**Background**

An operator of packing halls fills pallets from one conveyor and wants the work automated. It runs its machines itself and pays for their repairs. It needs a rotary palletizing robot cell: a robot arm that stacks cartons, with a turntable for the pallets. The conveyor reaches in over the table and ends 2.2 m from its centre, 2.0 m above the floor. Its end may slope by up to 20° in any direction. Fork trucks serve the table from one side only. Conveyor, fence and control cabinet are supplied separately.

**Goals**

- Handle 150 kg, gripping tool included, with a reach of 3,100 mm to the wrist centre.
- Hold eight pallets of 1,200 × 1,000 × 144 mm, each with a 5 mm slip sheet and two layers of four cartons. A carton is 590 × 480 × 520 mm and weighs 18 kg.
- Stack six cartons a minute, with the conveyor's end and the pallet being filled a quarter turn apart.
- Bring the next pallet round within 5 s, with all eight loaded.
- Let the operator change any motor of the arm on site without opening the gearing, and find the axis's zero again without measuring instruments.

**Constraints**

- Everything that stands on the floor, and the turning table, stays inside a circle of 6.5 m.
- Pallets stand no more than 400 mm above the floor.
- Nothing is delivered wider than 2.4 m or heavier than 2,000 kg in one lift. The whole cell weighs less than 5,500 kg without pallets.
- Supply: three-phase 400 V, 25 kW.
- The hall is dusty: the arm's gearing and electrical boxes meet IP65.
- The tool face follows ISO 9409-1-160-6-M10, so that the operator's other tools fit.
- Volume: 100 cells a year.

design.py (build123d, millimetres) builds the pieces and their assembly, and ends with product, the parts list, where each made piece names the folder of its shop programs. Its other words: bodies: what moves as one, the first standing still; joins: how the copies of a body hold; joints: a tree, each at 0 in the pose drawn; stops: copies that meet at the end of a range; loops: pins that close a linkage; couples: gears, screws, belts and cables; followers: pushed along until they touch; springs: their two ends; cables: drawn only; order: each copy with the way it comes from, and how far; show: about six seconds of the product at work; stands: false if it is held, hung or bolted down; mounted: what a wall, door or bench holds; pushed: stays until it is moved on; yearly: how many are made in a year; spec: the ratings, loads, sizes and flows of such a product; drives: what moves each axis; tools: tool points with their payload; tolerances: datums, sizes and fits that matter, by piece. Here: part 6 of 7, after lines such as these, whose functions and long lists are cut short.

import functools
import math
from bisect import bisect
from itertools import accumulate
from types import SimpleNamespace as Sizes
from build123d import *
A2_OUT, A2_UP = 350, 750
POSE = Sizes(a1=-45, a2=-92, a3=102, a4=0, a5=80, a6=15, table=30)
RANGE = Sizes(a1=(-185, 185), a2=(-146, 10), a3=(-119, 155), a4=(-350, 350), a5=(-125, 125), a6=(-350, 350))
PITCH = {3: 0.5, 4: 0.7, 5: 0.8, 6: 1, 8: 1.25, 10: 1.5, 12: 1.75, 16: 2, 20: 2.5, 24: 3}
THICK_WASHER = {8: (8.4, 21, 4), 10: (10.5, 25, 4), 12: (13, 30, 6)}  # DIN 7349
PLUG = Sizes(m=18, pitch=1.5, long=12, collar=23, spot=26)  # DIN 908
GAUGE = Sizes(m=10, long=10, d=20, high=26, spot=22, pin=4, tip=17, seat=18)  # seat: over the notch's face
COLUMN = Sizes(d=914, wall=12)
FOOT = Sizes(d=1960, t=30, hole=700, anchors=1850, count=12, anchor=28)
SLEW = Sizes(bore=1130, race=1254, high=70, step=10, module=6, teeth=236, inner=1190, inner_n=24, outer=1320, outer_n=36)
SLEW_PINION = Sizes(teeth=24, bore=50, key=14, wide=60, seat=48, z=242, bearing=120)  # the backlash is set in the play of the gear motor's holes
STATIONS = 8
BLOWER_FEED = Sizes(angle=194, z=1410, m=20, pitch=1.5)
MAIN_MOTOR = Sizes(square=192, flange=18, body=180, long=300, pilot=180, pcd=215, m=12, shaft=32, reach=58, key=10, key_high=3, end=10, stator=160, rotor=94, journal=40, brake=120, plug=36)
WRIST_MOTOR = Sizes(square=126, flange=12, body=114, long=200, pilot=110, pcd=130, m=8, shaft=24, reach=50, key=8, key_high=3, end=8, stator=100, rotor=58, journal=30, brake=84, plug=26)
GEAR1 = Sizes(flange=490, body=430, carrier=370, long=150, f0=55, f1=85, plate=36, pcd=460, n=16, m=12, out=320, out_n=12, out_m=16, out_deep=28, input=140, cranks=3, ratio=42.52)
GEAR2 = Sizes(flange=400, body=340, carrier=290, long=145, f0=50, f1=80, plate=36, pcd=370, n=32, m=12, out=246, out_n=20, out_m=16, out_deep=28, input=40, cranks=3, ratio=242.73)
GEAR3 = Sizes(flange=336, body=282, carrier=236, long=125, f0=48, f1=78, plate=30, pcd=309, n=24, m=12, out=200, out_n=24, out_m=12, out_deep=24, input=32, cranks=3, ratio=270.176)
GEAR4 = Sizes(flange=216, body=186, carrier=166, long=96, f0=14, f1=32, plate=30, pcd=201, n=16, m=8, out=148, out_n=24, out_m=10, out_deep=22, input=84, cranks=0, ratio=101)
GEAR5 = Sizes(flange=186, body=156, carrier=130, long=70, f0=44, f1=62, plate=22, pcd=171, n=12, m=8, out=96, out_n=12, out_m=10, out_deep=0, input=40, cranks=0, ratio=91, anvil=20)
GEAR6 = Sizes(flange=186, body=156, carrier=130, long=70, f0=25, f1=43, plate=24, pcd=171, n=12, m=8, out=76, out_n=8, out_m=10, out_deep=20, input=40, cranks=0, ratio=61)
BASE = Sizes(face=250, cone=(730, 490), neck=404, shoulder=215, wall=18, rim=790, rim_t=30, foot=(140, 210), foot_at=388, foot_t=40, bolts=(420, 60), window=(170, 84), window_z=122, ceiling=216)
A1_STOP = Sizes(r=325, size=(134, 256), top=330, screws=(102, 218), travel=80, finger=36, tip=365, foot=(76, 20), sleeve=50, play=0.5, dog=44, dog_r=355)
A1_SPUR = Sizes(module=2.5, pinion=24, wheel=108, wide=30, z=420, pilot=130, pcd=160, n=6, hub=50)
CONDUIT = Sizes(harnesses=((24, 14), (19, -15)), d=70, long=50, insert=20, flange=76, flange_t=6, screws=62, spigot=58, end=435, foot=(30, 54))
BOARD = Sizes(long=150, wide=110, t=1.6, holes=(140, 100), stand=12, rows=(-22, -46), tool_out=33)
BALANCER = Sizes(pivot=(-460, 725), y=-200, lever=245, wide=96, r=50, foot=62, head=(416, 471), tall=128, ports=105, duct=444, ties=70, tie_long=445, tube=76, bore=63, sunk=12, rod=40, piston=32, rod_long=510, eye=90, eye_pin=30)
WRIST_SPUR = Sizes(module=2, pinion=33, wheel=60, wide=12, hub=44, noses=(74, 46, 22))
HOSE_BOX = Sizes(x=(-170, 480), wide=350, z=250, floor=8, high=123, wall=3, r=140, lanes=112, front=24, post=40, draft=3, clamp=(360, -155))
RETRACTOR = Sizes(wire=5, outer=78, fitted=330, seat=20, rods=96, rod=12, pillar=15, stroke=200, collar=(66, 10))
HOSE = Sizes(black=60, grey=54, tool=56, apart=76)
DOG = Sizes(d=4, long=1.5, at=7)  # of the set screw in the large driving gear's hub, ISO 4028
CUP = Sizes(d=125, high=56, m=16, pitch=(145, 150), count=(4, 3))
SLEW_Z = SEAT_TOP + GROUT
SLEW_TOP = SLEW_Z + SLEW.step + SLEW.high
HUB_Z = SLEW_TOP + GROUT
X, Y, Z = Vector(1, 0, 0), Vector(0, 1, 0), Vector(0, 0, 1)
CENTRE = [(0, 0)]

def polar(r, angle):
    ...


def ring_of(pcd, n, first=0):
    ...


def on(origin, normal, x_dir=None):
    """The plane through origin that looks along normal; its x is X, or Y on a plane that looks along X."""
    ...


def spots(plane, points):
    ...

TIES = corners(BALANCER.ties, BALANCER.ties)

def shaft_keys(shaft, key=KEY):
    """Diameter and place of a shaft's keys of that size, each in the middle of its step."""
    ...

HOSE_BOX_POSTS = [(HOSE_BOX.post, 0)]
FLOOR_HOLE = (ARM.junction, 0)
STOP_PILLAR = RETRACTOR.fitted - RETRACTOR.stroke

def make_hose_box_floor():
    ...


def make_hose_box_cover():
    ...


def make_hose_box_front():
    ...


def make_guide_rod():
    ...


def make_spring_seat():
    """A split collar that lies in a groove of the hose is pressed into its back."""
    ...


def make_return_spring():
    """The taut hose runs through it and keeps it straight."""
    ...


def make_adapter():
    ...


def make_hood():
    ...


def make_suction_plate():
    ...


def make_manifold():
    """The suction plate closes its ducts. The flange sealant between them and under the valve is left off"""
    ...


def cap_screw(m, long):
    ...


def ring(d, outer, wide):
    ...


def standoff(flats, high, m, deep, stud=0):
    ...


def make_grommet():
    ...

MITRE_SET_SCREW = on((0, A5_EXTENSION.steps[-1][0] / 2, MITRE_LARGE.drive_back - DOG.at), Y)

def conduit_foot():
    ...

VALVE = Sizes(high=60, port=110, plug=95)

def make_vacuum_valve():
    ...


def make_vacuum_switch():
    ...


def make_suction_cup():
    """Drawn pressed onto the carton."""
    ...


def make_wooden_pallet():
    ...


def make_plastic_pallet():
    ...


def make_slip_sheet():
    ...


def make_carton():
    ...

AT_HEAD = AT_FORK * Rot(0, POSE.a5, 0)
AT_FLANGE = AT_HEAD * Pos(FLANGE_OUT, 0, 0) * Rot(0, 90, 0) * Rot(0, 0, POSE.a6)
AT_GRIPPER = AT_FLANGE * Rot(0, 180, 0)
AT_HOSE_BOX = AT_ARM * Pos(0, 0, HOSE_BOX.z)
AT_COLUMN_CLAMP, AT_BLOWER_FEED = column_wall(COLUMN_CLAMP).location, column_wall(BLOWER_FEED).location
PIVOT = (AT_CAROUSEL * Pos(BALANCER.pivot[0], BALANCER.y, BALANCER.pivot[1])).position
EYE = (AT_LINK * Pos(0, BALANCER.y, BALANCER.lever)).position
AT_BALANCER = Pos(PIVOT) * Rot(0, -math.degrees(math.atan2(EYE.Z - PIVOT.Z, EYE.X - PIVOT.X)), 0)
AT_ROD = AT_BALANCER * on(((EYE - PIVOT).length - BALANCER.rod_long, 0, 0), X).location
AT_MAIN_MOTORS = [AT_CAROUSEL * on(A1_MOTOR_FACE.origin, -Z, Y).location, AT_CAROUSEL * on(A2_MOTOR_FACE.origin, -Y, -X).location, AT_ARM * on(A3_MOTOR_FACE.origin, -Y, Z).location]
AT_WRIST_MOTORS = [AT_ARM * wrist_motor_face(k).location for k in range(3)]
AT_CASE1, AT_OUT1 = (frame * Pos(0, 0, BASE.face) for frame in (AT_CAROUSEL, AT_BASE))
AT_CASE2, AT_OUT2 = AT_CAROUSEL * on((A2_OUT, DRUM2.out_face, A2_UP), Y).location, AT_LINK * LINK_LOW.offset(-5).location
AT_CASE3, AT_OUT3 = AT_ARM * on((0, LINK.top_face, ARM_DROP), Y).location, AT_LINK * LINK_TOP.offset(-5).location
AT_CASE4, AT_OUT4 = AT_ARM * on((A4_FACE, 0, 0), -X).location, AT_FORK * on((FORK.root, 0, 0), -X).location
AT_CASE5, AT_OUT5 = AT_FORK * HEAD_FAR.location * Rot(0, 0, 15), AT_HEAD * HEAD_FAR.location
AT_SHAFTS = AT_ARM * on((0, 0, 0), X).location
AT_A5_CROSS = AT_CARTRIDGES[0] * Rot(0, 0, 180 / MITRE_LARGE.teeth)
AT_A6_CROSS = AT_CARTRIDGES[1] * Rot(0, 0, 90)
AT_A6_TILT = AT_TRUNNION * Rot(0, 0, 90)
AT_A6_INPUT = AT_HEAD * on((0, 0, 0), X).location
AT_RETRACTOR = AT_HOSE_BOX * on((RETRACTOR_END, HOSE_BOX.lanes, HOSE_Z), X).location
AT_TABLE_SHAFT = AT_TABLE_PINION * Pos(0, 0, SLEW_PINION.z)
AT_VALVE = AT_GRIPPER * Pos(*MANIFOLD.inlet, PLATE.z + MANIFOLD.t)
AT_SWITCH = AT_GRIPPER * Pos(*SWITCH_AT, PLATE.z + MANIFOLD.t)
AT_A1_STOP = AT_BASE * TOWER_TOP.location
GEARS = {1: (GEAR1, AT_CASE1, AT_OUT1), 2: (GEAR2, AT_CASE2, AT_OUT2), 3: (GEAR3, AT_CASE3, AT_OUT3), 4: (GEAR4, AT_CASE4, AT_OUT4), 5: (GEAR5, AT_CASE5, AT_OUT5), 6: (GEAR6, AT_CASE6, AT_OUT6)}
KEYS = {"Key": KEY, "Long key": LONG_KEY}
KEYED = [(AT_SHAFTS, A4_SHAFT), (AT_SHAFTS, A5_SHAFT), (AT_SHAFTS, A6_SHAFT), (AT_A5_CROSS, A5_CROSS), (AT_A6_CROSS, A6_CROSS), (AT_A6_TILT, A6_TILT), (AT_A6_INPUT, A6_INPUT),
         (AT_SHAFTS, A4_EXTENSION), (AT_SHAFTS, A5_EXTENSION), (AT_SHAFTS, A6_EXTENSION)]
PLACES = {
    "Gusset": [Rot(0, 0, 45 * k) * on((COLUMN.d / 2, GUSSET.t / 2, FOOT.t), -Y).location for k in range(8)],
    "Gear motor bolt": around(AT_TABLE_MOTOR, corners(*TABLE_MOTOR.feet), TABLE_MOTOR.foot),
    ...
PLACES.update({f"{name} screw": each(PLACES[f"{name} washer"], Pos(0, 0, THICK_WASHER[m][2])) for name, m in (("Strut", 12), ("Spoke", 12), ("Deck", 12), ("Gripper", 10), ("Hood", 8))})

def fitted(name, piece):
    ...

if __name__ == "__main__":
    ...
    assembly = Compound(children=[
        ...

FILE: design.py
        AT_HOSE_BOX * make_hose_box_floor(),  # Hose box floor-1
        AT_HOSE_BOX * make_hose_box_front(),  # Hose box front-1
        *fitted("Floor screw", cap_screw(6, 20)),  # Floor screw
        AT_HOSE_BOX * Pos(*HOSE_BOX_POSTS[0], HOSE_BOX.floor) * standoff(13, HOSE_BOX.high - HOSE_BOX.wall, 6, 16),  # Cover post-1
        AT_HOSE_BOX * make_hose_box_cover(),  # Hose box cover-1
        *fitted("Cover washer", ring(6.4, 24, 1.5)),  # Cover washer
        *fitted("Hose box cover screw", cap_screw(6, 16)),  # Hose box cover screw
        AT_HOSE_BOX * Pos(*FLOOR_HOLE) * make_grommet(),  # Grommet-1
        *fitted("Guide rod", make_guide_rod()),  # Guide rod
        *fitted("Stop pillar", standoff(RETRACTOR.pillar, STOP_PILLAR, 6, 14, 10)),  # Stop pillar
        *fitted("Guide rod screw", cap_screw(6, 35)),  # Guide rod screw
        *fitted("Stop washer", ring(6.4, 18, 1.6)),  # Stop washer
        *fitted("Stop screw", cap_screw(6, 12)),  # Stop screw
        AT_RETRACTOR * make_spring_seat(),  # Spring seat-1
        AT_RETRACTOR * ring(HOSE.tool, RETRACTOR.collar[0] + 0.1, RETRACTOR.collar[1]),  # Hose collar-1
        AT_RETRACTOR * Pos(0, 0, RETRACTOR.seat) * make_return_spring(),  # Return spring-1
        AT_GRIPPER * make_adapter(),  # Adapter-1
        AT_GRIPPER * make_hood(),  # Hood-1
        *fitted("Gripper washer", ring(*THICK_WASHER[10])),  # Gripper washer
        *fitted("Gripper screw", cap_screw(10, 45)),  # Gripper screw
        AT_GRIPPER * make_suction_plate(),  # Suction plate-1
        *fitted("Hood washer", ring(*THICK_WASHER[8])),  # Hood washer
        *fitted("Hood screw", cap_screw(8, 25)),  # Hood screw
        AT_GRIPPER * make_manifold(),  # Manifold-1
        *fitted("Manifold screw", cap_screw(8, 30)),  # Manifold screw
        AT_VALVE * make_vacuum_valve(),  # Vacuum valve-1
        *fitted("Valve screw", cap_screw(8, 70)),  # Valve screw
        AT_SWITCH * make_vacuum_switch(),  # Vacuum switch-1
        *fitted("Suction cup", make_suction_cup()),  # Suction cup
        *fitted("Wooden pallet", make_wooden_pallet()),  # Wooden pallet
        *fitted("Plastic pallet", make_plastic_pallet()),  # Plastic pallet
        *fitted("Slip sheet", make_slip_sheet()),  # Slip sheet
        *fitted("Carton", make_carton()),  # Carton
    ])


# ================================================================ pieces
ORANGE, BLACK, GREY, SILVER, GREEN = "#f0900f paint", "black paint", "#3f4449 paint", "#8f9499 paint", "#1d3a30 paint"
IRON, A356, AL6061, AL5052 = "ductile iron", "aluminium A356", "aluminium 6061-T6", "aluminium 5052-H32"
# The foundry delivers the A356 castings solution-treated and aged to T6; the shop's own furnace does not take them
# Gear rooms: A1, A2, A3, the wrist's spur gears, the A4 reducer with the fork's mitre gears, and the tilting body with the A6 reducer hold oil; the A5 reducer is greased for life.
# Screws are class 10.9 with nuts of class 10, and those in the reducers 12.9, with thread lock, which also seals those that end in an oil room; the names give only their sizes
S355, GEAR_STEEL, SHAFT_STEEL, STAINLESS = "structural steel S355", "case-hardening steel 16MnCr5", "alloy steel 42CrMo4", "stainless steel 303"
STEEL, BEARING_STEEL, ALLOY, RUBBER, BRASS = "steel C45", "bearing steel 100Cr6", "aluminium A380", "rubber NBR", "brass C360"
MAIN_SERVO = "AC servo motor 400 V 5 kW, 24 N m at 2000 rpm, peak 65 N m, up to 3900 rpm, with 24 V brake, resolver and oil-tight drive end"
WRIST_SERVO = "AC servo motor 400 V 2.4 kW, 7.5 N m at 3000 rpm, peak 18 N m, up to 3400 rpm, with 24 V brake, resolver and oil-tight drive end"
GEAR_MOTOR = "bevel gear motor 400 V 1.1 kW, 20 rpm, 450 N m, with brake and multi-turn absolute encoder"
SLEWING_RING = "slewing ring, four-point ball bearing 1130 x 1428 x 80, module 6, 236 teeth"
COMBINED_BEARING = "needle and three-point ball bearing NKIB 5903, 17 x 30 x 18, inner ring 20 wide, radial 11 kN, axial 2.5 kN both ways"
RESIN = "pourable epoxy chocking resin for slewing rings, 130 MPa"
REDUCER = {k: f"cycloidal reducer A{k}, {gear.flange} across, {gear.ratio} to 1, sealed, with " + ("angular ball" if gear.cranks else "taper roller") + " main bearings" for k, (gear, _, _) in GEARS.items()}
TABLE_SHAFT_END = SLEW_PINION.z - FOOT.t + SLEW_PINION.seat - 1
ROD_END = BALANCER.rod_long - BALANCER.eye


def made(folder, material, finish, threads=None):
    return {"folder": folder, "material": material, "finish": finish, **({"threads": threads} if threads else {})}


def bought(name, material, finish, grams, threads=None, **words):
    return {"bought": name, "material": material, "finish": finish, "grams": grams, **({"threads": threads} if threads else {}), **words}


def tapped(m, z0, z1, at=CENTRE, pitch=None):
    return [{"male": False, "d": m, "pitch": pitch or PITCH[m], "from": [x, y, z0], "to": [x, y, z1]} for x, y in at]


def male(m, z0, z1, pitch=None):
    return [{**tapped(m, z0, z1, pitch=pitch)[0], "male": True}]


def carrier_threads(gear):
    return tapped(gear.out_m, 0, gear.out_deep, ring_of(gear.out, gear.out_n))


def point(frame, *at):
    return [round(v, 3) for v in (frame * Pos(*at or (0, 0, 0))).position]


def in_wall(m, pitch, frame):
    return {"male": False, "d": m, "pitch": pitch, "from": point(frame), "to": point(frame, 0, 0, -COLUMN.wall)}


def way(frame, *along):
    return [round(v, 6) for v in ((frame * Pos(*along or (0, 0, 1))).position - frame.position).normalized()]


PIECES = {
    # Pedestal and table drive
    "Foot plate": made("foot_plate", S355, GREY),
    "Column foot": made("column_foot", S355, GREY),
    "Column": made("column", S355, GREY, [in_wall(6, PITCH[6], AT_COLUMN_CLAMP), in_wall(BLOWER_FEED.m, BLOWER_FEED.pitch, AT_BLOWER_FEED)]),
    "Gusset": made("gusset", S355, GREY),
    "Seat ring": made("seat_ring", S355, GREY),
    "Top plate": made("top_plate", S355, GREY),
    "Blower bracket": made("blower_bracket", S355, GREY),
    "Clamp stud": {"bought": "ROD M6x25"},
    "Feed gland": bought("cable gland M20 x 1.5", BRASS, "nickel", 34, male(20, 0, -9, 1.5)),
    "Table gear motor": bought(GEAR_MOTOR, "cast iron", GREY, 46000),
    "Table motor shaft": bought(GEAR_MOTOR, STEEL, "steel", 6500, tapped(16, TABLE_SHAFT_END, TABLE_SHAFT_END - 32)),
    "Gear motor bolt": {"bought": "ISO4017 M16x45"},
    "Table pinion": made("table_pinion", GEAR_STEEL, "steel"),
    "Table pinion washer": bought("washer DIN 440 R 17.5 x 56 x 5", STEEL, "zinc steel", 87),
    "Table pinion bolt with thread lock": {"bought": "ISO4017 M16x35"},
    "Slewing inner ring": bought(SLEWING_RING, BEARING_STEEL, "blackened steel", 115000),
    "Slewing gear ring": bought(SLEWING_RING, BEARING_STEEL, "blackened steel", 170000, tapped(16, SLEW_TOP - SLEW_Z, SLEW_TOP - SLEW_Z - 32, ring_of(SLEW.outer, SLEW.outer_n))),
    "Slewing ring screw": {"bought": "ISO4762 M16x100"},
    "Seat grout": bought(RESIN, "epoxy", "grey plastic", 1100),
    "Hub grout": bought(RESIN, "epoxy", "grey plastic", 1000),
    "Vacuum unit": bought("vacuum blower with filter, 400 V 2.2 kW, 250 m3/h, -0.35 bar", ALLOY, "aluminium", 32000),
    "Vacuum unit screw": {"bought": "ISO4762 M8x16"},
    # Turntable
    "Hub plate": made("hub_plate", S355, GREY),
    "Hub bolt": {"bought": "ISO4017 M16x50"},
    "Spoke": made("spoke", S355, GREY),
    "Inner beam": made("inner_beam", S355, GREY),
    "Outer beam": made("outer_beam", S355, GREY),
    "Post": made("post", S355, GREY),
    "Collar bar": made("collar_bar", S355, GREY),
    "Strut": made("strut", S355, GREY),
    "Deck": made("deck", S355, SILVER),
    "Post pad": made("post_pad", S355, GREY),
    "Strut plate": made("strut_plate", S355, GREY),
    "Table lug": made("table_lug", S355, GREY),
    "Strut washer": bought("thick washer DIN 7349 13 x 30 x 6", STEEL, "zinc steel", 27),
    "Strut screw": {"bought": "ISO4762 M12x25"},
    "Spoke washer": bought("thick washer DIN 7349 13 x 30 x 6", STEEL, "zinc steel", 27),
    "Spoke screw": {"bought": "ISO4762 M12x40"},
    "Deck washer": bought("thick washer DIN 7349 13 x 30 x 6", STEEL, "zinc steel", 27),
    "Deck screw": {"bought": "ISO4762 M12x25"},
    # Base
    "Base": made("base", IRON, BLACK),
    "Base washer": {"bought": "ISO7089 M24"},
    "Base bolt": {"bought": "ISO4017 M24x80"},
    "Cable pipe": made("cable_pipe", S355, "steel"),
    "Pipe O-ring": {"bought": "ORING 110.3x3.53"},
    "Pipe bush": bought("cable protection bush for a pipe of 96", "PA6", "black plastic", 32),
    "Harness clamp": bought("split cable clamp for 24, 10 and 10, aluminium with rubber lining, as strain relief", ALLOY, "aluminium", 290),
    "Harness clamp spacer": bought("round spacer M8 x 60, bore 9, outside 20, aluminium", ALLOY, "aluminium", 41),
    "Harness clamp screw": {"bought": "ISO4762 M8x120"},
    "Connector plate": made("connector_plate", S355, BLACK),
    "Connector plate screw": {"bought": "ISO4762 M6x20"},
    "Motor socket": bought("heavy-duty modular socket 48 B, 690 V 70 A: 9 contacts of 70 A, 9 of 40 A, 12 for brakes, and earth", ALLOY, "grey paint", 1150),
    "Socket screw": {"bought": "ISO4762 M6x12"},
    "Round socket": bought("circular socket M23, 17 poles, 60 V 7 A", BRASS, "nickel", 70, male(20, 0, -14, 1.5)),
    "Earth screw": {"bought": "ISO4762 M5x8"},
    "Stop housing": made("stop_housing", S355, BLACK),
    "Stop housing screw": {"bought": "ISO4762 M16x90"},
    "Stop finger": made("stop_finger", SHAFT_STEEL, "blackened steel"),
    "Finger sleeve": bought("polyurethane buffer sleeve 35 x 50 x 69, 92 Shore A", "TPU", "black plastic", 80),
    "Drain O-ring": {"bought": "ORING 21x2.5"},
    # Reducers
    "A1 reducer case": bought(REDUCER[1], BEARING_STEEL, "blackened steel", 38500),
    "A1 reducer carrier": bought(REDUCER[1], BEARING_STEEL, "blackened steel", 58000, carrier_threads(GEAR1)),
    "A1 inner ring": bought(REDUCER[1], BEARING_STEEL, "steel", 1100),
    "A1 outer ring": bought(REDUCER[1], BEARING_STEEL, "steel", 1900),
    "A1 cycloid disc": bought(REDUCER[1], BEARING_STEEL, "steel", 14700),
    "A1 crankshaft": bought(REDUCER[1], BEARING_STEEL, "steel", 2300),
    "A1 output seal": bought(REDUCER[1], RUBBER, "black rubber", 230),
    "A1 O-ring": bought("ORING 424.4x3.53", RUBBER, "black rubber", 16),
    "A1 input sleeve": bought(REDUCER[1], BEARING_STEEL, "steel", 6600, tapped(8, A1_SPUR.z - BASE.face, A1_SPUR.z - BASE.face - 17, ring_of(A1_SPUR.pcd, A1_SPUR.n))),
    "A1 case screw": {"bought": "ISO4762 M12x50"},
    "A1 carrier screw": {"bought": "ISO4762 M16x55"},
    "A2 reducer case": bought(REDUCER[2], BEARING_STEEL, "blackened steel", 25300),
    "A2 reducer carrier": bought(REDUCER[2], BEARING_STEEL, "blackened steel", 38700, carrier_threads(GEAR2)),
    "A2 inner ring": bought(REDUCER[2], BEARING_STEEL, "steel", 700),
    "A2 outer ring": bought(REDUCER[2], BEARING_STEEL, "steel", 1200),
    "A2 cycloid disc": bought(REDUCER[2], BEARING_STEEL, "steel", 8100),
    "A2 crankshaft": bought(REDUCER[2], BEARING_STEEL, "steel", 2700),
    "A2 output seal": bought(REDUCER[2], RUBBER, "black rubber", 145),
    "A2 O-ring": bought("ORING 334.4x3.53", RUBBER, "black rubber", 13),
    "A2 input gear": bought(REDUCER[2], BEARING_STEEL, "steel", 720),
    "A2 case screw": {"bought": "ISO4762 M12x50"},
    "A2 carrier washer": {"bought": "ISO7089 M16"},
    "A2 carrier screw": {"bought": "ISO4762 M16x55"},
    "A3 reducer case": bought(REDUCER[3], BEARING_STEEL, "blackened steel", 17200),
    "A3 reducer carrier": bought(REDUCER[3], BEARING_STEEL, "blackened steel", 21400, carrier_threads(GEAR3)),
    "A3 inner ring": bought(REDUCER[3], BEARING_STEEL, "steel", 350),
    "A3 outer ring": bought(REDUCER[3], BEARING_STEEL, "steel", 600),
    "A3 cycloid disc": bought(REDUCER[3], BEARING_STEEL, "steel", 4300),
    "A3 crankshaft": bought(REDUCER[3], BEARING_STEEL, "steel", 1600),
    "A3 output seal": bought(REDUCER[3], RUBBER, "black rubber", 110),
    "A3 O-ring": bought("ORING 276.4x3.53", RUBBER, "black rubber", 11),
    "A3 input gear": bought(REDUCER[3], BEARING_STEEL, "steel", 1950),
    "A3 case screw": {"bought": "ISO4762 M12x50"},
    "A3 carrier washer": {"bought": "ISO7089 M12"},
    "A3 carrier screw": {"bought": "ISO4762 M12x50"},
    "A4 reducer case": bought(REDUCER[4], BEARING_STEEL, "blackened steel", 4100),
    "A4 reducer carrier": bought(REDUCER[4], BEARING_STEEL, "blackened steel", 8100, carrier_threads(GEAR4)),
    "A4 inner ring": bought(REDUCER[4], BEARING_STEEL, "steel", 145),
    "A4 outer ring": bought(REDUCER[4], BEARING_STEEL, "steel", 195),
    "A4 cycloid disc": bought(REDUCER[4], BEARING_STEEL, "steel", 1250),
    "A4 crank": bought(REDUCER[4], BEARING_STEEL, "steel", 1090),
    "A4 output seal": bought(REDUCER[4], RUBBER, "black rubber", 14),
    "A4 input seal": bought(REDUCER[4], RUBBER, "black rubber", 38),
    "A4 case screw": {"bought": "ISO4762 M8x35"},
    "A4 carrier screw": {"bought": "ISO4762 M10x40"},
    "A5 reducer case": bought(REDUCER[5], BEARING_STEEL, "blackened steel", 3150),
    "A5 reducer carrier": bought(REDUCER[5], BEARING_STEEL, "blackened steel", 4100),
    "A5 inner ring": bought(REDUCER[5], BEARING_STEEL, "steel", 85),
    "A5 outer ring": bought(REDUCER[5], BEARING_STEEL, "steel", 150),
    "A5 cycloid disc": bought(REDUCER[5], BEARING_STEEL, "steel", 580),
    "A5 crank": bought(REDUCER[5], BEARING_STEEL, "steel", 580),
    "A5 output seal": bought(REDUCER[5], RUBBER, "black rubber", 15),
    "A5 input seal": bought(REDUCER[5], RUBBER, "black rubber", 10),
    "A5 case screw": {"bought": "ISO4762 M8x35"},
    "A5 carrier screw": {"bought": "ISO4762 M10x80"},
    "A6 reducer case": bought(REDUCER[6], BEARING_STEEL, "blackened steel", 2950),
    "A6 reducer carrier": bought(REDUCER[6], BEARING_STEEL, "blackened steel", 4950, carrier_threads(GEAR6)),
    "A6 inner ring": bought(REDUCER[6], BEARING_STEEL, "steel", 100),
    "A6 outer ring": bought(REDUCER[6], BEARING_STEEL, "steel", 170),
    "A6 cycloid disc": bought(REDUCER[6], BEARING_STEEL, "steel", 490),
    "A6 crank": bought(REDUCER[6], BEARING_STEEL, "steel", 350),
    "A6 output seal": bought(REDUCER[6], RUBBER, "black rubber", 15),
    "A6 O-ring": bought("ORING 150.4x3.53", RUBBER, "black rubber", 6),
    "A6 case screw": {"bought": "ISO4762 M8x35"},
    "A6 carrier screw": {"bought": "ISO4762 M10x30"},
    # Motors
    "Main motor housing": bought(MAIN_SERVO, ALLOY, BLACK, 5200),
    "Main motor cap": bought(MAIN_SERVO, ALLOY, BLACK, 1500),
    "Main motor stator": bought(MAIN_SERVO, STEEL, "copper", 10500),
    "Main motor rotor": bought(MAIN_SERVO, STEEL, "steel", 6500, tapped(MAIN_MOTOR.end, MAIN_MOTOR.reach, MAIN_MOTOR.reach - 22)),
    "Main motor brake": bought(MAIN_SERVO, STEEL, "zinc steel", 2200),
    "Main motor resolver": bought(MAIN_SERVO, STEEL, "steel", 250),
    "Main motor bearing": bought(MAIN_SERVO, BEARING_STEEL, "steel", 400),
    "Main motor seal": bought(MAIN_SERVO, "rubber FKM", "black rubber", 3),
    "Main motor screw": {"bought": "ISO4762 M12x35"},
    "Wrist motor housing": bought(WRIST_SERVO, ALLOY, BLACK, 1900),
    "Wrist motor cap": bought(WRIST_SERVO, ALLOY, BLACK, 600),
    "Wrist motor stator": bought(WRIST_SERVO, STEEL, "copper", 3900),
    "Wrist motor rotor": bought(WRIST_SERVO, STEEL, "steel", 2300, tapped(WRIST_MOTOR.end, WRIST_MOTOR.reach, WRIST_MOTOR.reach - 22)),
    "Wrist motor brake": bought(WRIST_SERVO, STEEL, "zinc steel", 1100),
    "Wrist motor resolver": bought(WRIST_SERVO, STEEL, "steel", 220),
    "Wrist motor bearing": bought(WRIST_SERVO, BEARING_STEEL, "steel", 200),
    "Wrist motor seal": bought(WRIST_SERVO, "rubber FKM", "black rubber", 2.3),
    "Wrist motor screw": {"bought": "ISO4762 M8x25"},
    "Input gear screw with thread lock": {"bought": "ISO4762 M10x30"},
    # Carousel
    "Carousel": made("carousel", IRON, ORANGE),
    "Centre gear": made("centre_gear", GEAR_STEEL, "steel"),
    "Centre gear screw": {"bought": "ISO4762 M8x35"},
    "A1 pinion": made("a1_pinion", GEAR_STEEL, "steel"),
    "A1 pinion washer": bought("shaft end washer 11 x 42 x 4", STEEL, "steel", 40),
    "A1 pinion screw with thread lock": {"bought": "ISO4762 M10x30"},
    "Pipe seal": bought("rotary shaft seal 110 x 130 x 12, type A, FKM", RUBBER, "black rubber", 60),
    "A2 input seal": bought("rotary shaft seal 50 x 72 x 8, type A, FKM", RUBBER, "black rubber", 25),
    "Stop buffer": bought("polyurethane buffer sleeve 45 x 70 x 70, 92 Shore A", "TPU", "black plastic", 190),
    "Stop pin": made("stop_pin", SHAFT_STEEL, "steel"),
    "Stop buffer screw": {"bought": "ISO4762 M16x180"},
    "Oil plug": bought("magnetic screw plug DIN 908 M18 x 1.5 with sealing ring", STEEL, "zinc steel", 32, male(PLUG.m, 0, -PLUG.long, PLUG.pitch)),
    "Gauge cartridge": bought("zeroing gauge cartridge M10 with sprung feeler pin and cap", STEEL, "zinc steel", 50, male(GAUGE.m, 0, -GAUGE.long)),
    # Converter box
    "Converter box": made("converter_box", AL6061, BLACK),
    "Box screw": {"bought": "ISO4762 M8x20"},
    "Board standoff": bought("brass board pillar M3 x 12 with stud", BRASS, "brass", 2.5, male(3, 0, -6) + tapped(3, BOARD.stand, BOARD.stand - 6)),
    "Converter board": made("converter_board", "FR4", "green plastic"),
    "Board screw": {"bought": "ISO4762 M3x6"},
    "Terminal strip": bought("motor terminal strip on a 35 rail, 690 V, 34 poles: 10 for 10 mm2 and 57 A, 24 for 4 mm2 and 32 A", "PA6", "grey plastic", 460),
    "Terminal screw": {"bought": "ISO4762 M3x10"},
    "Signal gland": bought("cable gland M16 x 1.5", BRASS, "nickel", 22, male(16, 0, -9, 1.5)),
    "Power gland": bought("cable gland M20 x 1.5", BRASS, "nickel", 34, male(20, 0, -9, 1.5)),
    "Harness gland": bought("cable gland M32 x 1.5", BRASS, "nickel", 80, male(32, 0, -9, 1.5)),
    "Conduit fitting": bought("conduit fitting M32 x 1.5 for a corrugated tube of 60", "PA6", "black plastic", 90, male(32, 0, -9, 1.5)),
    "Conduit flange": bought("flanged conduit gland for a corrugated tube of 60, with face seal and sealing insert for cables of 24 and 19, IP67", ALLOY, BLACK, 330),
    "Conduit flange screw": {"bought": "ISO4762 M5x16"},
    "Conduit end fitting": bought("conduit end gland with foot for a corrugated tube of 60, with sealing insert for cables of 24 and 19, IP67", ALLOY, BLACK, 290,
                                  [{"male": False, "d": 6, "pitch": PITCH[6], "from": point(place), "to": point(place, 0, 0, 14)} for place in spots(conduit_foot(), ring_of(CONDUIT.foot[1], 2))]),
    "Conduit end screw": {"bought": "ISO4762 M6x20"},
    "Lid gasket": made("lid_gasket", RUBBER, "black rubber"),
    "Converter lid": made("converter_lid", AL5052, BLACK),
    "Lid screw": {"bought": "ISO4762 M5x16"},
    # Counterbalance
    "Balancer foot": made("balancer_foot", S355, BLACK, [{"male": False, "d": 10, "pitch": PITCH[10], "from": [BALANCER.foot, y, z], "to": [BALANCER.foot - 20, y, z]} for y, z in TIES]),
    "Pivot bush": bought("wrapped bronze bush 45 x 50 x 40, with graphite", "phosphor bronze", "brass", 130),
    "Balancer tube": made("balancer_tube", S355, BLACK),
    "Balancer head": made("balancer_head", S355, BLACK),
    "Tie rod": bought("threaded rod DIN 976 M10 x 445, class 10.9", SHAFT_STEEL, "blackened steel", 220, male(10, 0, -BALANCER.tie_long)),
    "Tie nut": {"bought": "ISO4032 M10"},
    "Tube O-ring": {"bought": "ORING 71x3"},
    "Rod seal": bought("rod seal 40 x 50 x 7, polyurethane, 400 bar", "TPU", "blue plastic", 6),
    "Rod wiper": bought("rod wiper in a steel case 40 x 50 x 5, polyurethane", "TPU", "blue plastic", 8),
    "Guide bush": bought("plain bearing bush 40 x 50 x 25, bronze", "phosphor bronze", "brass", 155),
    "Accumulator": bought("diaphragm accumulator 0.95 litre, 330 bar, nitrogen", STEEL, BLACK, 4900, male(PLUG.m, 0, -PLUG.long, PLUG.pitch)),
    "Pressure gauge": bought("pressure gauge 50, 0 to 400 bar, with filling valve", STEEL, "stainless steel", 180, male(PLUG.m, 0, -PLUG.long, PLUG.pitch)),
    "Duct plug": bought("hydraulic screw plug ISO 9974-4 M18 x 1.5 with sealing ring, 400 bar", STEEL, "zinc steel", 32, male(PLUG.m, 0, -PLUG.long, PLUG.pitch)),
    "Rupture disc": bought("rupture disc plug M18 x 1.5, bursts at 300 bar", STEEL, "zinc steel", 65, male(PLUG.m, 0, -PLUG.long, PLUG.pitch)),
    "Placard": made("placard", AL5052, "white paint"),
    "Placard spacer": bought("round spacer M6 x 15, bore 6.6, outside 16, aluminium", ALLOY, "aluminium", 6.8),
    "Placard screw": {"bought": "ISO4762 M6x25"},
    "Blanking screw": {"bought": "ISO4762 M10x12"},
    "Piston rod": made("piston_rod", SHAFT_STEEL, "chrome", male(24, 2, BALANCER.piston - 4, 2) + male(30, ROD_END + 36, ROD_END + 4, 2)),
    "Piston": made("piston", IRON, "steel", tapped(24, BALANCER.piston - 4, 0, pitch=2)),
    "Piston O-ring": {"bought": "ORING 21x3"},
    "Piston seal": bought("piston seal 63 x 53 x 8, NBR", RUBBER, "black rubber", 9),
    "Rod eye": bought("hydraulic rod end with sealed maintenance-free spherical bearing, PTFE-lined, 110 kN dynamic, bore 30, M30 x 2", STEEL, "blackened steel", 1350, [{"male": False, "d": 30, "pitch": 2, "from": [-BALANCER.eye, 0, 0], "to": [40 - BALANCER.eye, 0, 0]}]),
    "Pivot pin": made("pivot_pin", SHAFT_STEEL, "steel"),
    "Pivot screw": {"bought": "ISO4762 M16x200"},
    "Eye pin": made("eye_pin", SHAFT_STEEL, "steel"),
    "Eye pin circlip": bought("shaft circlip DIN 471 30 x 1.5, groove 28.6 x 1.6", "spring steel", "blackened steel", 3.2, flexible=True),
    # Link arm
    "Link arm": made("link_arm", A356, ORANGE),
    "Hub cover": made("hub_cover", AL5052, ORANGE),
    "Hub cover screw": {"bought": "ISO4762 M6x20"},
    "Twin clamp": bought("twin hose holder 60 and 54", "PA6", "black plastic", 140),
    "Twin clamp screw": {"bought": "ISO4762 M10x90"},
    "Clamp nut": {"bought": "ISO4032 M10"},
    "Single clamp": bought("hose holder 56 with M6 insert", "PA6", "black plastic", 75, tapped(6, 0, 16)),
    # Forearm
    "Forearm": made("forearm", A356, ORANGE),
    "Arm extension": made("arm_extension", A356, ORANGE),
    "Extension washer": {"bought": "ISO7089 M12"},
    "Extension screw": {"bought": "ISO4762 M12x55"},
    "Motor plate": made("motor_plate", AL6061, ORANGE),
    "Motor plate screw": {"bought": "ISO4762 M8x25"},
    "Dowel": {"bought": "ISO2338 10x24"},
    "A3 input seal": bought("rotary shaft seal 32 x 52 x 7, type A, FKM", RUBBER, "black rubber", 15),
    "A4 shaft seal": bought("rotary shaft seal 68 x 90 x 10, type A, FKM", RUBBER, "black rubber", 38),
    "A4 shaft": made("a4_shaft", SHAFT_STEEL, "steel"),
    "A4 extension shaft": made("a4_extension_shaft", SHAFT_STEEL, "steel"),
    "A4 wheel": made("a4_wheel", GEAR_STEEL, "steel"),
    "A4 pinion": made("a4_pinion", GEAR_STEEL, "steel"),
    "A5 shaft": made("a5_shaft", SHAFT_STEEL, "steel"),
    "A5 extension shaft": made("a5_extension_shaft", SHAFT_STEEL, "steel"),
    "A5 wheel": made("a5_wheel", GEAR_STEEL, "steel"),
    "A5 pinion": made("a5_pinion", GEAR_STEEL, "steel"),
    "A6 shaft": made("a6_shaft", SHAFT_STEEL, "steel"),
    "A6 extension shaft": made("a6_extension_shaft", SHAFT_STEEL, "steel"),
    "A6 wheel": made("a6_wheel", GEAR_STEEL, "steel"),
    "A6 pinion": made("a6_pinion", GEAR_STEEL, "steel"),
    "Wrist pinion washer": bought("shaft end washer 9 x 30 x 3", STEEL, "steel", 15),
    "Wrist pinion screw with thread lock": {"bought": "ISO4762 M8x20"},
    "Key": bought("parallel key DIN6885 A 5 x 5 x 16, steel C45", "steel C45", "steel", 3),
    "Long key": bought("parallel key DIN6885 A 6 x 6 x 25, steel C45", "steel C45", "steel", 6.7),
    "A4 shaft bearing inner ring": bought("ball bearing 6013, 65 x 100 x 18", BEARING_STEEL, "steel", 154),
    "A4 shaft bearing outer ring": bought("ball bearing 6013, 65 x 100 x 18", BEARING_STEEL, "steel", 286),
    "A4 middle bearing inner ring": bought("ball bearing 6014-2Z, 70 x 110 x 20", BEARING_STEEL, "steel", 215),
    "A4 middle bearing outer ring": bought("ball bearing 6014-2Z, 70 x 110 x 20", BEARING_STEEL, "steel", 395),
    "A4 middle circlip": bought("shaft circlip DIN 471 70 x 2.5, groove 67 x 2.65", "spring steel", "blackened steel", 22, flexible=True),
    "A5 shaft bearing inner ring": bought("ball bearing 6808-2RS C3, 40 x 52 x 7", BEARING_STEEL, "steel", 12),
    "A5 shaft bearing outer ring": bought("ball bearing 6808-2RS C3, 40 x 52 x 7", BEARING_STEEL, "steel", 21),
    "A6 shaft bearing inner ring": bought("ball bearing 6803-2RS C3, 17 x 26 x 5", BEARING_STEEL, "steel", 3),
    "A6 shaft bearing outer ring": bought("ball bearing 6803-2RS C3, 17 x 26 x 5", BEARING_STEEL, "steel", 5),
    "A5 shaft circlip": bought("shaft circlip DIN 471 40 x 1.75, groove 37.5 x 1.85", "spring steel", "blackened steel", 6, flexible=True),
    "A6 shaft circlip": bought("shaft circlip DIN 471 17 x 1, groove 16.2 x 1.1", "spring steel", "blackened steel", 0.8, flexible=True),
    "A5 front bearing inner ring": bought("ball bearing 6209, 45 x 85 x 19", BEARING_STEEL, "steel", 140),
    "A5 front bearing outer ring": bought("ball bearing 6209, 45 x 85 x 19", BEARING_STEEL, "steel", 280),
    "A6 front bearing inner ring": bought(COMBINED_BEARING, BEARING_STEEL, "steel", 19),
    "A6 front bearing outer ring": bought(COMBINED_BEARING, BEARING_STEEL, "steel", 37),
    "A6 front snap ring": bought("snap ring for bores SB 30 x 1.5, groove 31 x 1.6", "spring steel", "blackened steel", 2.3, flexible=True),
    "A5 front seal": bought("rotary shaft seal 50 x 58 x 4, type A, FKM", RUBBER, "black rubber", 4.5),
    "A6 front seal": bought("rotary shaft seal 20 x 28 x 4, type A, FKM", RUBBER, "black rubber", 2),
    "A5 shaft seal": bought("rotary shaft seal 42 x 50 x 7, type A, FKM", RUBBER, "black rubber", 6),
    "A6 shaft seal": bought("rotary shaft seal 19 x 25 x 4, type A, FKM", RUBBER, "black rubber", 1.5),
    "A4 wheel circlip": bought("shaft circlip DIN 471 62 x 2, groove 59 x 2.15", "spring steel", "blackened steel", 14, flexible=True),
    "A5 wheel circlip": bought("shaft circlip DIN 471 38 x 1.75, groove 36 x 1.85", "spring steel", "blackened steel", 5.6, flexible=True),
    "A6 wheel circlip": bought("shaft circlip DIN 471 15 x 1, groove 14.3 x 1.1", "spring steel", "blackened steel", 0.7, flexible=True),
    "Bearing retainer": made("bearing_retainer", S355, "steel"),
    "Retainer screw": {"bought": "ISO4762 M5x12"},
    "Junction box": bought("motor junction box with plugs, IP65, 690 V", ALLOY, BLACK, 1300),
    "Junction box screw": {"bought": "ISO4762 M6x80"},
    # Wrist
    "Fork": made("fork", A356, ORANGE),
    "Fork O-ring": bought("ORING 93x3.53", RUBBER, "black rubber", 4),
    "Gauge plate": made("gauge_plate", S355, "blackened steel"),
    "Pressure plate": made("pressure_plate", S355, "blackened steel"),
    "Tilting body": made("tilting_body", A356, ORANGE),
    "Gauge bar": made("gauge_bar", S355, "blackened steel"),
    "Gauge bar screw": {"bought": "ISO4762 M6x25"},
    "Bearing spacer": made("bearing_spacer", S355, "steel"),
    "Driving mitre gear": bought("mitre gear, module 3, 24 teeth, hardened, bore 42 with keyway and M6 thread", GEAR_STEEL, "steel", 360,
                                 [{"male": False, "d": 6, "pitch": PITCH[6], "from": point(MITRE_SET_SCREW.location, 0, 0, 10), "to": point(MITRE_SET_SCREW.location)}]),
    "Mitre set screw with thread lock": bought("set screw with dog point ISO 4028 M6 x 8", STEEL, "blackened steel", 1.2, male(6, 0, DOG.long - 8)),
    "Mitre shim": bought("pack of shim rings DIN 988 15 x 21, about 1 thick", STEEL, "steel", 1.3),
    "Driving mitre shim": bought("pack of shim rings DIN 988 42 x 52, about 1.3 thick", STEEL, "steel", 7.5),
    "Driven mitre gear": bought("mitre gear, module 3, 24 teeth, hardened, bore 15 with keyway", GEAR_STEEL, "steel", 330),
    "Small mitre gear": bought("mitre gear, module 2, 22 teeth, hardened, bore 15 with keyway", GEAR_STEEL, "steel", 85),
    "A5 cross shaft": made("a5_cross_shaft", SHAFT_STEEL, "steel"),
    "A6 cross shaft": made("a6_cross_shaft", SHAFT_STEEL, "steel"),
    "A6 tilt shaft": made("a6_tilt_shaft", SHAFT_STEEL, "steel"),
    "A6 input shaft": made("a6_input_shaft", SHAFT_STEEL, "steel"),
    "Bearing cartridge": made("bearing_cartridge", S355, "steel"),
    "Cartridge screw": {"bought": "ISO4762 M5x16"},
    "Trunnion": made("trunnion", SHAFT_STEEL, "steel"),

    "Trunnion screw": {"bought": "ISO4762 M6x50"},
    "Trunnion O-ring": {"bought": "ORING 49x2"},
    "Cartridge O-ring": {"bought": "ORING 73x3"},
    "Cross shaft seal": bought("rotary shaft seal 20 x 35 x 7, type A, FKM", RUBBER, "black rubber", 7),
    "Cross bearing inner ring": {"bought": "BEARING 6004"},
    "Cross bearing outer ring": {"bought": "BEARING 6004"},
    "Cross shaft circlip": bought("shaft circlip DIN 471 20 x 1.2, groove 19 x 1.3", "spring steel", "blackened steel", 1.3, flexible=True),
    "Trunnion bearing inner ring": bought("thin section bearing 80 x 100 x 10, sealed 2RS, radial, 12.7 kN", BEARING_STEEL, "steel", 52),
    "Trunnion bearing outer ring": bought("thin section bearing 80 x 100 x 10, sealed 2RS, radial, 12.7 kN", BEARING_STEEL, "steel", 98),
    "A6 input bearing inner ring": {"bought": "BEARING 6205"},
    "A6 input bearing outer ring": {"bought": "BEARING 6205"},
    "A6 input circlip": bought("shaft circlip DIN 471 25 x 1.2, groove 23.9 x 1.3", "spring steel", "blackened steel", 1.9, flexible=True),
    "Input retainer": made("input_retainer", S355, "steel"),
    "Input retainer screw": {"bought": "ISO4762 M4x12"},
    "Pulley": bought("timing pulley HTD 8M, 24 teeth, for a belt of 20, one flange, bore 18 H6 with keyway", STEEL, "steel", 500),
    "Belt": bought("timing belt round-tooth 8 mm, high-torque grade for 1400 N, 20 wide, endless, 600 long, 75 teeth", RUBBER, "black rubber", 68),
    "Pulley circlip": bought("shaft circlip DIN 471 18 x 1.2, groove 17 x 1.3", "spring steel", "blackened steel", 1.1, flexible=True),
    "Tension roller": bought("eccentric belt tension roller, toothed HTD 8M, 22 teeth, 23 wide, on a sealed bearing, for M10", STEEL, "steel", 330),
    "Tension roller screw": {"bought": "ISO4762 M10x35"},
    "Far cover gasket": made("far_cover_gasket", RUBBER, "black rubber"),
    "Near cover gasket": made("near_cover_gasket", RUBBER, "black rubber"),
    "Far belt cover": made("far_belt_cover", AL6061, ORANGE),
    "Near belt cover": made("near_belt_cover", AL6061, ORANGE),
    "Cover screw": {"bought": "ISO4762 M5x20"},
    "Wrist buffer": bought("rubber buffer 30 x 20 with stud M8", RUBBER, "black rubber", 30, male(8, 0, -10)),
    "Tool flange": made("tool_flange", SHAFT_STEEL, "blackened steel"),
    # Hose box
    "Spacer sleeve": bought("round spacer M10 x 62, bore 11, outside 25, aluminium", ALLOY, "black paint", 66),
    "Hose box screw": {"bought": "ISO4762 M10x90"},
    "Hose box floor": made("hose_box_floor", AL5052, BLACK),
    "Hose box front": made("hose_box_front", AL6061, BLACK),
    "Floor screw": {"bought": "ISO4762 M6x20"},
    "Cover post": bought("hexagon standoff M6 x 120, 13 across flats, aluminium", ALLOY, "aluminium", 45, tapped(6, 0, 16) + tapped(6, 120, 104)),
    "Hose box cover": made("hose_box_cover", "ABS", "black plastic"),
    "Cover washer": bought("mudguard washer 6.4 x 24 x 1.5", STEEL, "zinc steel", 5),
    "Hose box cover screw": {"bought": "ISO4762 M6x16"},
    "Grommet": bought("cable grommet 11 x 24 x 8, EPDM", RUBBER, "black rubber", 5),
    "Guide rod": made("guide_rod", STAINLESS, "stainless steel"),
    "Stop pillar": bought("hexagon spacer pillar M6 x 130 with stud", STEEL, "zinc steel", 195, male(6, 0, -10) + tapped(6, STOP_PILLAR, STOP_PILLAR - 14)),
    "Guide rod screw": {"bought": "ISO4762 M6x35"},
    "Stop washer": bought("large washer DIN 9021 6.4 x 18 x 1.6", STEEL, "zinc steel", 2.8),
    "Stop screw": {"bought": "ISO4762 M6x12"},
    "Spring seat": made("spring_seat", "acetal (POM)", "black plastic"),
    "Hose collar": bought("split collar for a corrugated tube of 56", "PA6", "black plastic", 11),
    "Return spring": made("return_spring", "spring steel", "steel"),
    # Gripper
    "Adapter": made("adapter", AL6061, "aluminium"),
    "Hood": made("hood", AL5052, GREEN),
    "Gripper washer": bought("thick washer DIN 7349 10.5 x 25 x 4", STEEL, "zinc steel", 12.7),
    "Gripper screw": {"bought": "ISO4762 M10x45"},
    "Suction plate": made("suction_plate", AL6061, GREEN),
    "Hood washer": bought("thick washer DIN 7349 8.4 x 21 x 4", STEEL, "zinc steel", 9.1),
    "Hood screw": {"bought": "ISO4762 M8x25"},
    "Manifold": made("manifold", AL6061, GREEN),
    "Manifold screw": {"bought": "ISO4762 M8x30"},
    "Vacuum valve": bought("vacuum valve 3/2 that vents the cups, bore 25, 24 V 12 W", ALLOY, "#1f3f8f paint", 1900, tapped(32, VALVE.high, VALVE.high - 20, [(0, VALVE.plug)], 1.5)),
    "Valve screw": {"bought": "ISO4762 M8x70"},
    "Vacuum switch": bought("vacuum switch M12 x 1, 24 V", STEEL, "stainless steel", 90, male(12, 0, -8, 1)),
    "Suction cup": bought("bellows suction cup 125, NBR, with flow valve and stem M16 x 1.5", RUBBER, "black rubber", 190, male(CUP.m, 11, 0, 1.5)),
    # What the cell works on
    "Wooden pallet": bought("pallet 1200 x 1000, wood", "pine", "pine", 22000, prop=True),
    "Plastic pallet": bought("pallet 1200 x 1000, plastic", "HDPE", "#12389c plastic", 16000, prop=True),
    "Slip sheet": bought("slip sheet 1220 x 1020", "card", "#d2aa5a paint", 1500, prop=True),
    "Carton": bought("carton 590 x 480 x 520, filled", "card", "#d9b25f paint", 18000, prop=True),
}


def every(*names):
    return [f"{name}-{k + 1}" for name in names for k in range(len(PLACES.get(name, [name])))]


def some(name, *numbers):
    return [f"{name}-{k}" for k in numbers]


def share(k, n, *names):
    """The k-th of n equal shares of each name's copies, from 0."""
    return [copy for name in names for copies in [every(name)] for copy in copies[k * len(copies) // n:(k + 1) * len(copies) // n]]


# ================================================================ bodies and joints
def case_of(k):
    return every(f"A{k} reducer case", f"A{k} outer ring", f"A{k} output seal")


def carrier_of(k):
    return every(f"A{k} reducer carrier", f"A{k} inner ring", f"A{k} cycloid disc", f"A{k} crankshaft", *[f"A{k} input seal"] * (k in (4, 5)))


def motor_of(size, k):
    return share(k, 3, *[f"{size} motor {part}" for part in ("housing", "cap", "stator", "brake", "resolver", "bearing", "seal")])


def mounted_motor(size, k):
    return motor_of(size, k) + share(k, 3, f"{size} motor screw")


def keys(k):
    """Of the k-th keyed shaft."""
    count = lambda key, shafts: sum(len(shaft_keys(shaft, key)) for _, shaft in shafts)
    return [copy for name, key in KEYS.items() for copy in every(name)[count(key, KEYED[:k]):count(key, KEYED[:k + 1])]]


TABLE_FRAME = ("Hub plate", "Spoke", "Inner beam", "Outer beam", "Post", "Collar bar", "Strut", "Deck", "Post pad", "Strut plate", "Table lug", "Hub grout",
               "Strut washer", "Strut screw", "Spoke washer", "Spoke screw", "Deck washer", "Deck screw")
CONVERTER = ("Converter box", "Box screw", "Board standoff", "Converter board", "Board screw", "Terminal strip", "Terminal screw", "Signal gland", "Power gland", "Harness gland", "Conduit flange", "Conduit flange screw", "Lid gasket", "Converter lid", "Lid screw")
HOSE_BOX_PIECES = ("Spacer sleeve", "Hose box screw", "Hose box floor", "Hose box front", "Floor screw", "Cover post", "Hose box cover", "Cover washer", "Hose box cover screw", "Grommet", "Guide rod", "Stop pillar", "Guide rod screw", "Stop washer", "Stop screw", "Return spring", "Clamp nut",
                   "Conduit end fitting", "Conduit end screw")
GRIPPER = ("Adapter", "Hood", "Gripper washer", "Gripper screw", "Suction plate", "Hood washer", "Hood screw", "Manifold", "Manifold screw", "Vacuum valve", "Valve screw", "Vacuum switch", "Suction cup")
STACK, HELD = every("Carton")[:-1], every("Carton")[-1]

# A reducer's discs and crankshafts go with its carrier, a belt with the fork, and the carton under the cups with the flange
BODIES = {
    "pedestal": every("Foot plate", "Column", "Base"),
    "table": every(*TABLE_FRAME, "Slewing gear ring", "Hub bolt", "Wooden pallet", "Plastic pallet", "Slip sheet") + STACK,
    "a1 stop": every("Stop finger", "Finger sleeve"),
    "table pinion": every("Table motor shaft", "Table pinion", "Table pinion washer", "Table pinion bolt with thread lock"),
    "carousel": every("Carousel", "A1 O-ring", "A1 case screw", "A2 O-ring", "A2 case screw", "Pipe seal", "A2 input seal", "Pivot pin", "Pivot screw", *CONVERTER) + case_of(1) + case_of(2)
    + mounted_motor("Main", 0) + mounted_motor("Main", 1) + some("Stop buffer", 1, 2) + some("Stop pin", 1, 2) + some("Stop buffer screw", 1, 2) + some("Oil plug", 2, 3, 4) + some("Gauge cartridge", 1) + some("Earth screw", 2),
    "centre gear": every("A1 input sleeve", "Centre gear", "Centre gear screw"),
    "a1 rotor": some("Main motor rotor", 1) + every("A1 pinion", "A1 pinion washer", "A1 pinion screw with thread lock"),
    "a2 rotor": some("Main motor rotor", 2) + every("A2 input gear") + some("Input gear screw with thread lock", 1),
    "a3 rotor": some("Main motor rotor", 3) + every("A3 input gear") + some("Input gear screw with thread lock", 2),
    "balancer": every("Balancer foot", "Pivot bush", "Balancer tube", "Balancer head", "Tie rod", "Tie nut", "Tube O-ring", "Rod seal", "Rod wiper", "Guide bush", "Accumulator", "Pressure gauge", "Duct plug", "Rupture disc",
                      "Placard", "Placard spacer", "Placard screw"),
    "balancer rod": every("Piston rod", "Piston", "Piston seal", "Piston O-ring", "Rod eye"),
    "link arm": every("Link arm", "A2 carrier washer", "A2 carrier screw", "A3 carrier washer", "A3 carrier screw", "Hub cover", "Hub cover screw", "Eye pin", "Eye pin circlip")
    + some("Gauge cartridge", 2, 3) + carrier_of(2) + carrier_of(3) + some("Twin clamp", 1, 2) + some("Twin clamp screw", 1, 2),
    "forearm": every("Forearm", "Arm extension", "Extension screw", "Motor plate", "Motor plate screw", "A3 O-ring", "A3 case screw", "A4 case screw", "A3 input seal", "A4 shaft seal", "A4 shaft bearing outer ring", "A4 middle bearing outer ring",
                     "Extension washer", "Bearing retainer", "Retainer screw", "Junction box", "Junction box screw", "Blanking screw", *HOSE_BOX_PIECES) + case_of(3) + case_of(4) + mounted_motor("Main", 2) + [copy for k in range(3) for copy in mounted_motor("Wrist", k)] + some("Dowel", 1, 2)
    + some("Stop buffer", 3) + some("Stop pin", 3) + some("Stop buffer screw", 3) + some("Twin clamp", 3) + some("Twin clamp screw", 3) + some("Single clamp", 2) + some("Oil plug", 5, 6, 7),
    "spring seat": every("Spring seat", "Hose collar"),
    **{f"a{k + 4} rotor": share(k, 3, "Wrist motor rotor", "Wrist pinion washer", "Wrist pinion screw with thread lock") + every(f"A{k + 4} pinion") for k in range(3)},
    "a4 shaft": every("A4 shaft", "A4 extension shaft", "A4 wheel", "A4 crank", "A4 shaft bearing inner ring", "A4 middle bearing inner ring", "A4 middle circlip",
                      "A5 shaft bearing outer ring", "A5 front seal", "A5 shaft seal", "A4 wheel circlip") + keys(0) + keys(7),
    "a5 shaft": every("A5 shaft", "A5 extension shaft", "A5 wheel", "Bearing spacer", "Driving mitre gear", "A5 shaft bearing inner ring", "A6 shaft bearing outer ring",
                      "A5 front bearing inner ring", "A6 front bearing outer ring", "A6 front snap ring", "A6 front seal", "A6 shaft seal", "A5 shaft circlip", "Driving mitre shim", "A5 wheel circlip", "Mitre set screw with thread lock") + keys(1) + keys(8),
    "a6 shaft": every("A6 shaft", "A6 extension shaft", "A6 wheel", "A6 shaft bearing inner ring", "A6 front bearing inner ring", "A6 wheel circlip", "A6 shaft circlip") + some("Small mitre gear", 1) + some("Mitre shim", 1) + keys(2) + keys(9),
    "fork": every("Fork", "A4 carrier screw", "A5 case screw", "Bearing cartridge", "Cartridge screw", "Trunnion bearing outer ring", "Belt", "Far cover gasket", "Near cover gasket", "Far belt cover", "Near belt cover", "Cover screw", "Wrist buffer")
    + every("A5 front bearing outer ring", "Fork O-ring", "Gauge plate", "Pressure plate", "Cartridge O-ring", "Tension roller", "Tension roller screw")
    + carrier_of(4) + case_of(5) + some("Cross bearing outer ring", 1, 2, 3, 4) + some("Cross shaft seal", 1, 2) + some("Oil plug", 10, 11) + some("Gauge cartridge", 4, 5),
    "a5 cross": every("A5 cross shaft", "Driven mitre gear") + some("Mitre shim", 5) + some("Pulley", 1) + some("Pulley circlip", 1) + some("Cross bearing inner ring", 1, 2) + some("Cross shaft circlip", 1) + keys(3),
    "a5 input": every("A5 crank") + some("Pulley", 2) + some("Pulley circlip", 2),
    "a6 cross": every("A6 cross shaft") + some("Small mitre gear", 2) + some("Mitre shim", 2) + some("Pulley", 3) + some("Pulley circlip", 3) + some("Cross bearing inner ring", 3, 4) + some("Cross shaft circlip", 2) + keys(4),
    "a6 tilt": every("A6 tilt shaft") + some("Small mitre gear", 3) + some("Mitre shim", 3) + some("Pulley", 4) + some("Pulley circlip", 4) + some("Cross bearing inner ring", 5, 6) + some("Cross shaft circlip", 3) + keys(5),
    "head": every("Tilting body", "A5 carrier screw", "A6 case screw", "Trunnion", "Trunnion screw", "Trunnion bearing inner ring", "A6 input bearing outer ring", "Input retainer", "Input retainer screw", "A6 O-ring", "Trunnion O-ring", "Gauge bar", "Gauge bar screw") + carrier_of(5) + case_of(6)
    + some("Cross bearing outer ring", 5, 6) + some("Cross shaft seal", 3) + some("Dowel", 4, 5) + some("Oil plug", 8, 9) + some("Gauge cartridge", 6),
    "a6 input": every("A6 input shaft", "A6 crank", "A6 input bearing inner ring", "A6 input circlip") + some("Small mitre gear", 4) + some("Mitre shim", 4) + keys(6),
    "flange": every("Tool flange", "A6 carrier screw", *GRIPPER) + carrier_of(6) + some("Dowel", 3) + every("Conduit fitting") + [HELD],
}


def joined(how, firsts, seconds):
    """Each of firsts to its own one of seconds, or to the only one."""
    return [[a, b, how] for a, b in zip(firsts, seconds * (len(firsts) // len(seconds)))]


def next_of(name):
    return every(name)[-1:] + every(name)[:-1]


def rings(name, inner, outer):
    return joined("press", every(f"{name} inner ring"), inner) + joined("press", every(f"{name} outer ring"), outer)


JOINS = [
    *joined("weld", every("Top plate", "Seat ring", "Blower bracket"), every("Column")), *joined("weld", every("Foot plate", "Seat ring", "Gusset"), every("Column foot")),
    *joined("weld", every("Gusset"), every("Foot plate")), *joined("weld", every("Gusset"), every("Seat ring")),
    *joined("weld", every("Post"), every("Hub plate")),
    *joined("weld", every("Spoke", "Strut plate"), every("Strut")), *[[lug, spoke, "weld"] for k, spoke in enumerate(every("Spoke")) for lug in share(k, STATIONS, "Table lug")],
    *joined("weld", every("Collar bar", "Post pad"), every("Post")), *joined("weld", every("Collar bar"), next_of("Collar bar")),
    *joined("weld", every("Inner beam", "Outer beam"), every("Deck")),
    *joined("press", every("Cable pipe"), every("Base")), *joined("press", every("Pipe bush"), every("Cable pipe")), *joined("press", every("Pipe seal", "A2 input seal"), every("Carousel")),
    *joined("press", every("A3 input seal", "A4 shaft seal") + some("Dowel", 1, 2), every("Forearm")), *joined("press", some("Dowel", 3), every("Tool flange")),
    *joined("press", every("Hose collar"), every("Spring seat")), *joined("press", every("Pivot bush"), every("Balancer foot")), *joined("press", every("Guide bush", "Rod wiper", "Eye pin"), every("Balancer head", "Balancer head", "Link arm")),
    *joined("press", some("Dowel", 4, 5), every("Tilting body")), *joined("press", every("Finger sleeve"), every("Stop finger")),
    *joined("press", every("A5 shaft seal", "A6 shaft seal", "Cross shaft seal"), every("A4 shaft", "A5 shaft", "Bearing cartridge", "Trunnion")),
    *joined("press", every("Driven mitre gear", "Small mitre gear"), every("A5 cross shaft", "A6 extension shaft", "A6 cross shaft", "A6 tilt shaft", "A6 input shaft")),
    *rings("A4 shaft bearing", every("A4 shaft"), every("Forearm")), *joined("press", every("A4 middle bearing inner ring"), every("A4 extension shaft")),
    *[join for k in (5, 6) for join in rings(f"A{k} shaft bearing", every(f"A{k} shaft"), every(f"A{k - 1} shaft"))],
    *rings("A5 front bearing", every("A5 extension shaft"), every("Fork")), *rings("A6 front bearing", every("A6 extension shaft"), every("A5 extension shaft")),
    *joined("press", every("A4 crank", "A5 front seal"), every("A4 extension shaft")), *joined("press", every("Bearing spacer", "A6 front seal"), every("A5 extension shaft")),
    *joined("press", every("A6 wheel", "Pulley"), every("A6 shaft", "A5 cross shaft", "A5 crank", "A6 cross shaft", "A6 tilt shaft")),
    *rings("Cross bearing", sorted(2 * every("A5 cross shaft", "A6 cross shaft", "A6 tilt shaft")), sorted(2 * every("Bearing cartridge", "Trunnion"))),
    *rings("Trunnion bearing", every("Trunnion"), every("Fork")), *rings("A6 input bearing", every("A6 input shaft"), every("Tilting body")),
    *joined("rests", every("Wooden pallet", "Plastic pallet"), some("Deck", 4, 1, 2, 5, 8, 6, 7)), *joined("rests", every("Slip sheet"), some("Wooden pallet", 2, 3, 4, 5)),
    *joined("rests", STACK, some("Slip sheet", 4, 4, 4, 4) + STACK[:4]),
]


def hinge(name, parent, child, frame, along=(0, 0, 1)):
    joint = {"name": name, "type": "hinge", "on": parent, "moves": child, "at": point(frame), "axis": way(frame, *along)}
    if hasattr(RANGE, name):
        joint["range"] = [end - getattr(POSE, name) for end in getattr(RANGE, name)]
    return joint


def shaft(name, parent, frame):
    return hinge(name, parent, name, frame)


def slide(name, parent, frame, low, high):
    return {"name": name, "type": "slide", "on": parent, "moves": name, "at": point(frame), "axis": way(frame), "range": [low, high]}


# The balancer's length with its lever toward the pivot, and at the end of A2's range
SHORTEST, LONGEST = math.dist(BALANCER.pivot, (A2_OUT, A2_UP)) - BALANCER.lever, (Vector(A2_OUT, A2_UP) + Vector(polar(BALANCER.lever, 90 - RANGE.a2[1])) - Vector(BALANCER.pivot)).length
JOINTS = [
    shaft("table", "pedestal", Pos(0, 0, HUB_Z)), shaft("table pinion", "pedestal", AT_TABLE_SHAFT),
    # The buffers of A1, A2, A3 and A5 meet 1 to 3 degrees beyond these ranges.
    hinge("a1", "pedestal", "carousel", AT_CASE1), hinge("a2", "carousel", "link arm", AT_CASE2), hinge("a3", "link arm", "forearm", AT_CASE3),
    hinge("a4", "forearm", "fork", AT_CASE4, (0, 0, -1)), hinge("a5", "fork", "head", AT_HEAD, (0, 1, 0)), hinge("a6", "head", "flange", AT_FLANGE),
    shaft("centre gear", "carousel", AT_CASE1), slide("a1 stop", "pedestal", AT_A1_STOP * on((0, 0, A1_STOP.foot[1]), Y).location, -A1_STOP.travel, A1_STOP.travel),
    *[shaft(f"a{k + 1} rotor", parent, frame) for k, (parent, frame) in enumerate(zip(("carousel", "carousel", *["forearm"] * 4), AT_MAIN_MOTORS + AT_WRIST_MOTORS))],
    shaft("a4 shaft", "forearm", AT_SHAFTS), shaft("a5 shaft", "fork", AT_SHAFTS), shaft("a6 shaft", "fork", AT_SHAFTS),
    shaft("a5 cross", "fork", AT_A5_CROSS), shaft("a5 input", "fork", AT_CASE5), shaft("a6 cross", "fork", AT_A6_CROSS), shaft("a6 tilt", "head", AT_A6_TILT), shaft("a6 input", "head", AT_A6_INPUT),
    hinge("balancer", "carousel", "balancer", AT_BALANCER, (0, 1, 0)),
    slide("balancer rod", "balancer", AT_ROD, *[round(long - (EYE - PIVOT).length, 1) for long in (SHORTEST, LONGEST)]),
    slide("spring seat", "forearm", AT_RETRACTOR, 0, RETRACTOR.stroke),
]


def couple(follows, drive, first, second, **words):
    return {"follows": follows, "drive": drive, "between": [first, second], **words}


WRIST_RATIO = WRIST_SPUR.wheel / WRIST_SPUR.pinion
COUPLES = [
    couple("table pinion", "table", "Table pinion-1", "Slewing gear ring-1", ratio=-SLEW.teeth / SLEW_PINION.teeth),
    couple("centre gear", "a1", "A1 input sleeve-1", "A1 reducer carrier-1", ratio=-GEAR1.ratio, unit=True),
    couple("a1 rotor", "centre gear", "A1 pinion-1", "Centre gear-1", ratio=A1_SPUR.wheel / A1_SPUR.pinion),
    couple("a2 rotor", "a2", "A2 input gear-1", "A2 crankshaft-1", ratio=-GEAR2.ratio, unit=True),
    couple("a3 rotor", "a3", "A3 input gear-1", "A3 crankshaft-1", ratio=GEAR3.ratio, unit=True),
    couple("a4 shaft", "a4", "A4 crank-1", "A4 reducer carrier-1", ratio=-GEAR4.ratio, unit=True),
    couple("a5 input", "a5", "A5 crank-1", "A5 reducer carrier-1", ratio=-GEAR5.ratio, unit=True),
    couple("a5 cross", "a5 input", "Pulley-1", "Pulley-2", belt="Belt-1"),
    couple("a5 shaft", "a5 cross", "Driving mitre gear-1", "Driven mitre gear-1", ratio=1),
    couple("a6 input", "a6", "A6 crank-1", "A6 reducer carrier-1", ratio=-GEAR6.ratio, unit=True),
    couple("a6 tilt", "a6 input", "Small mitre gear-3", "Small mitre gear-4", ratio=-1),
    couple("a6 cross", "a6 tilt", "Pulley-3", "Pulley-4", belt="Belt-2"),
    couple("a6 shaft", "a6 cross", "Small mitre gear-1", "Small mitre gear-2", ratio=1),
    *[couple(f"a{k} rotor", f"a{k} shaft", f"A{k} pinion-1", f"A{k} wheel-1", ratio=-WRIST_RATIO) for k in (4, 5, 6)],
]


def drive(joint, size, k, rated, peak, speed, **words):
    return {"joint": joint, "by": share(k, 3, f"{size} motor stator", f"{size} motor rotor"), "rated": rated, "peak": peak, "speed": speed, "brake": True, **words}
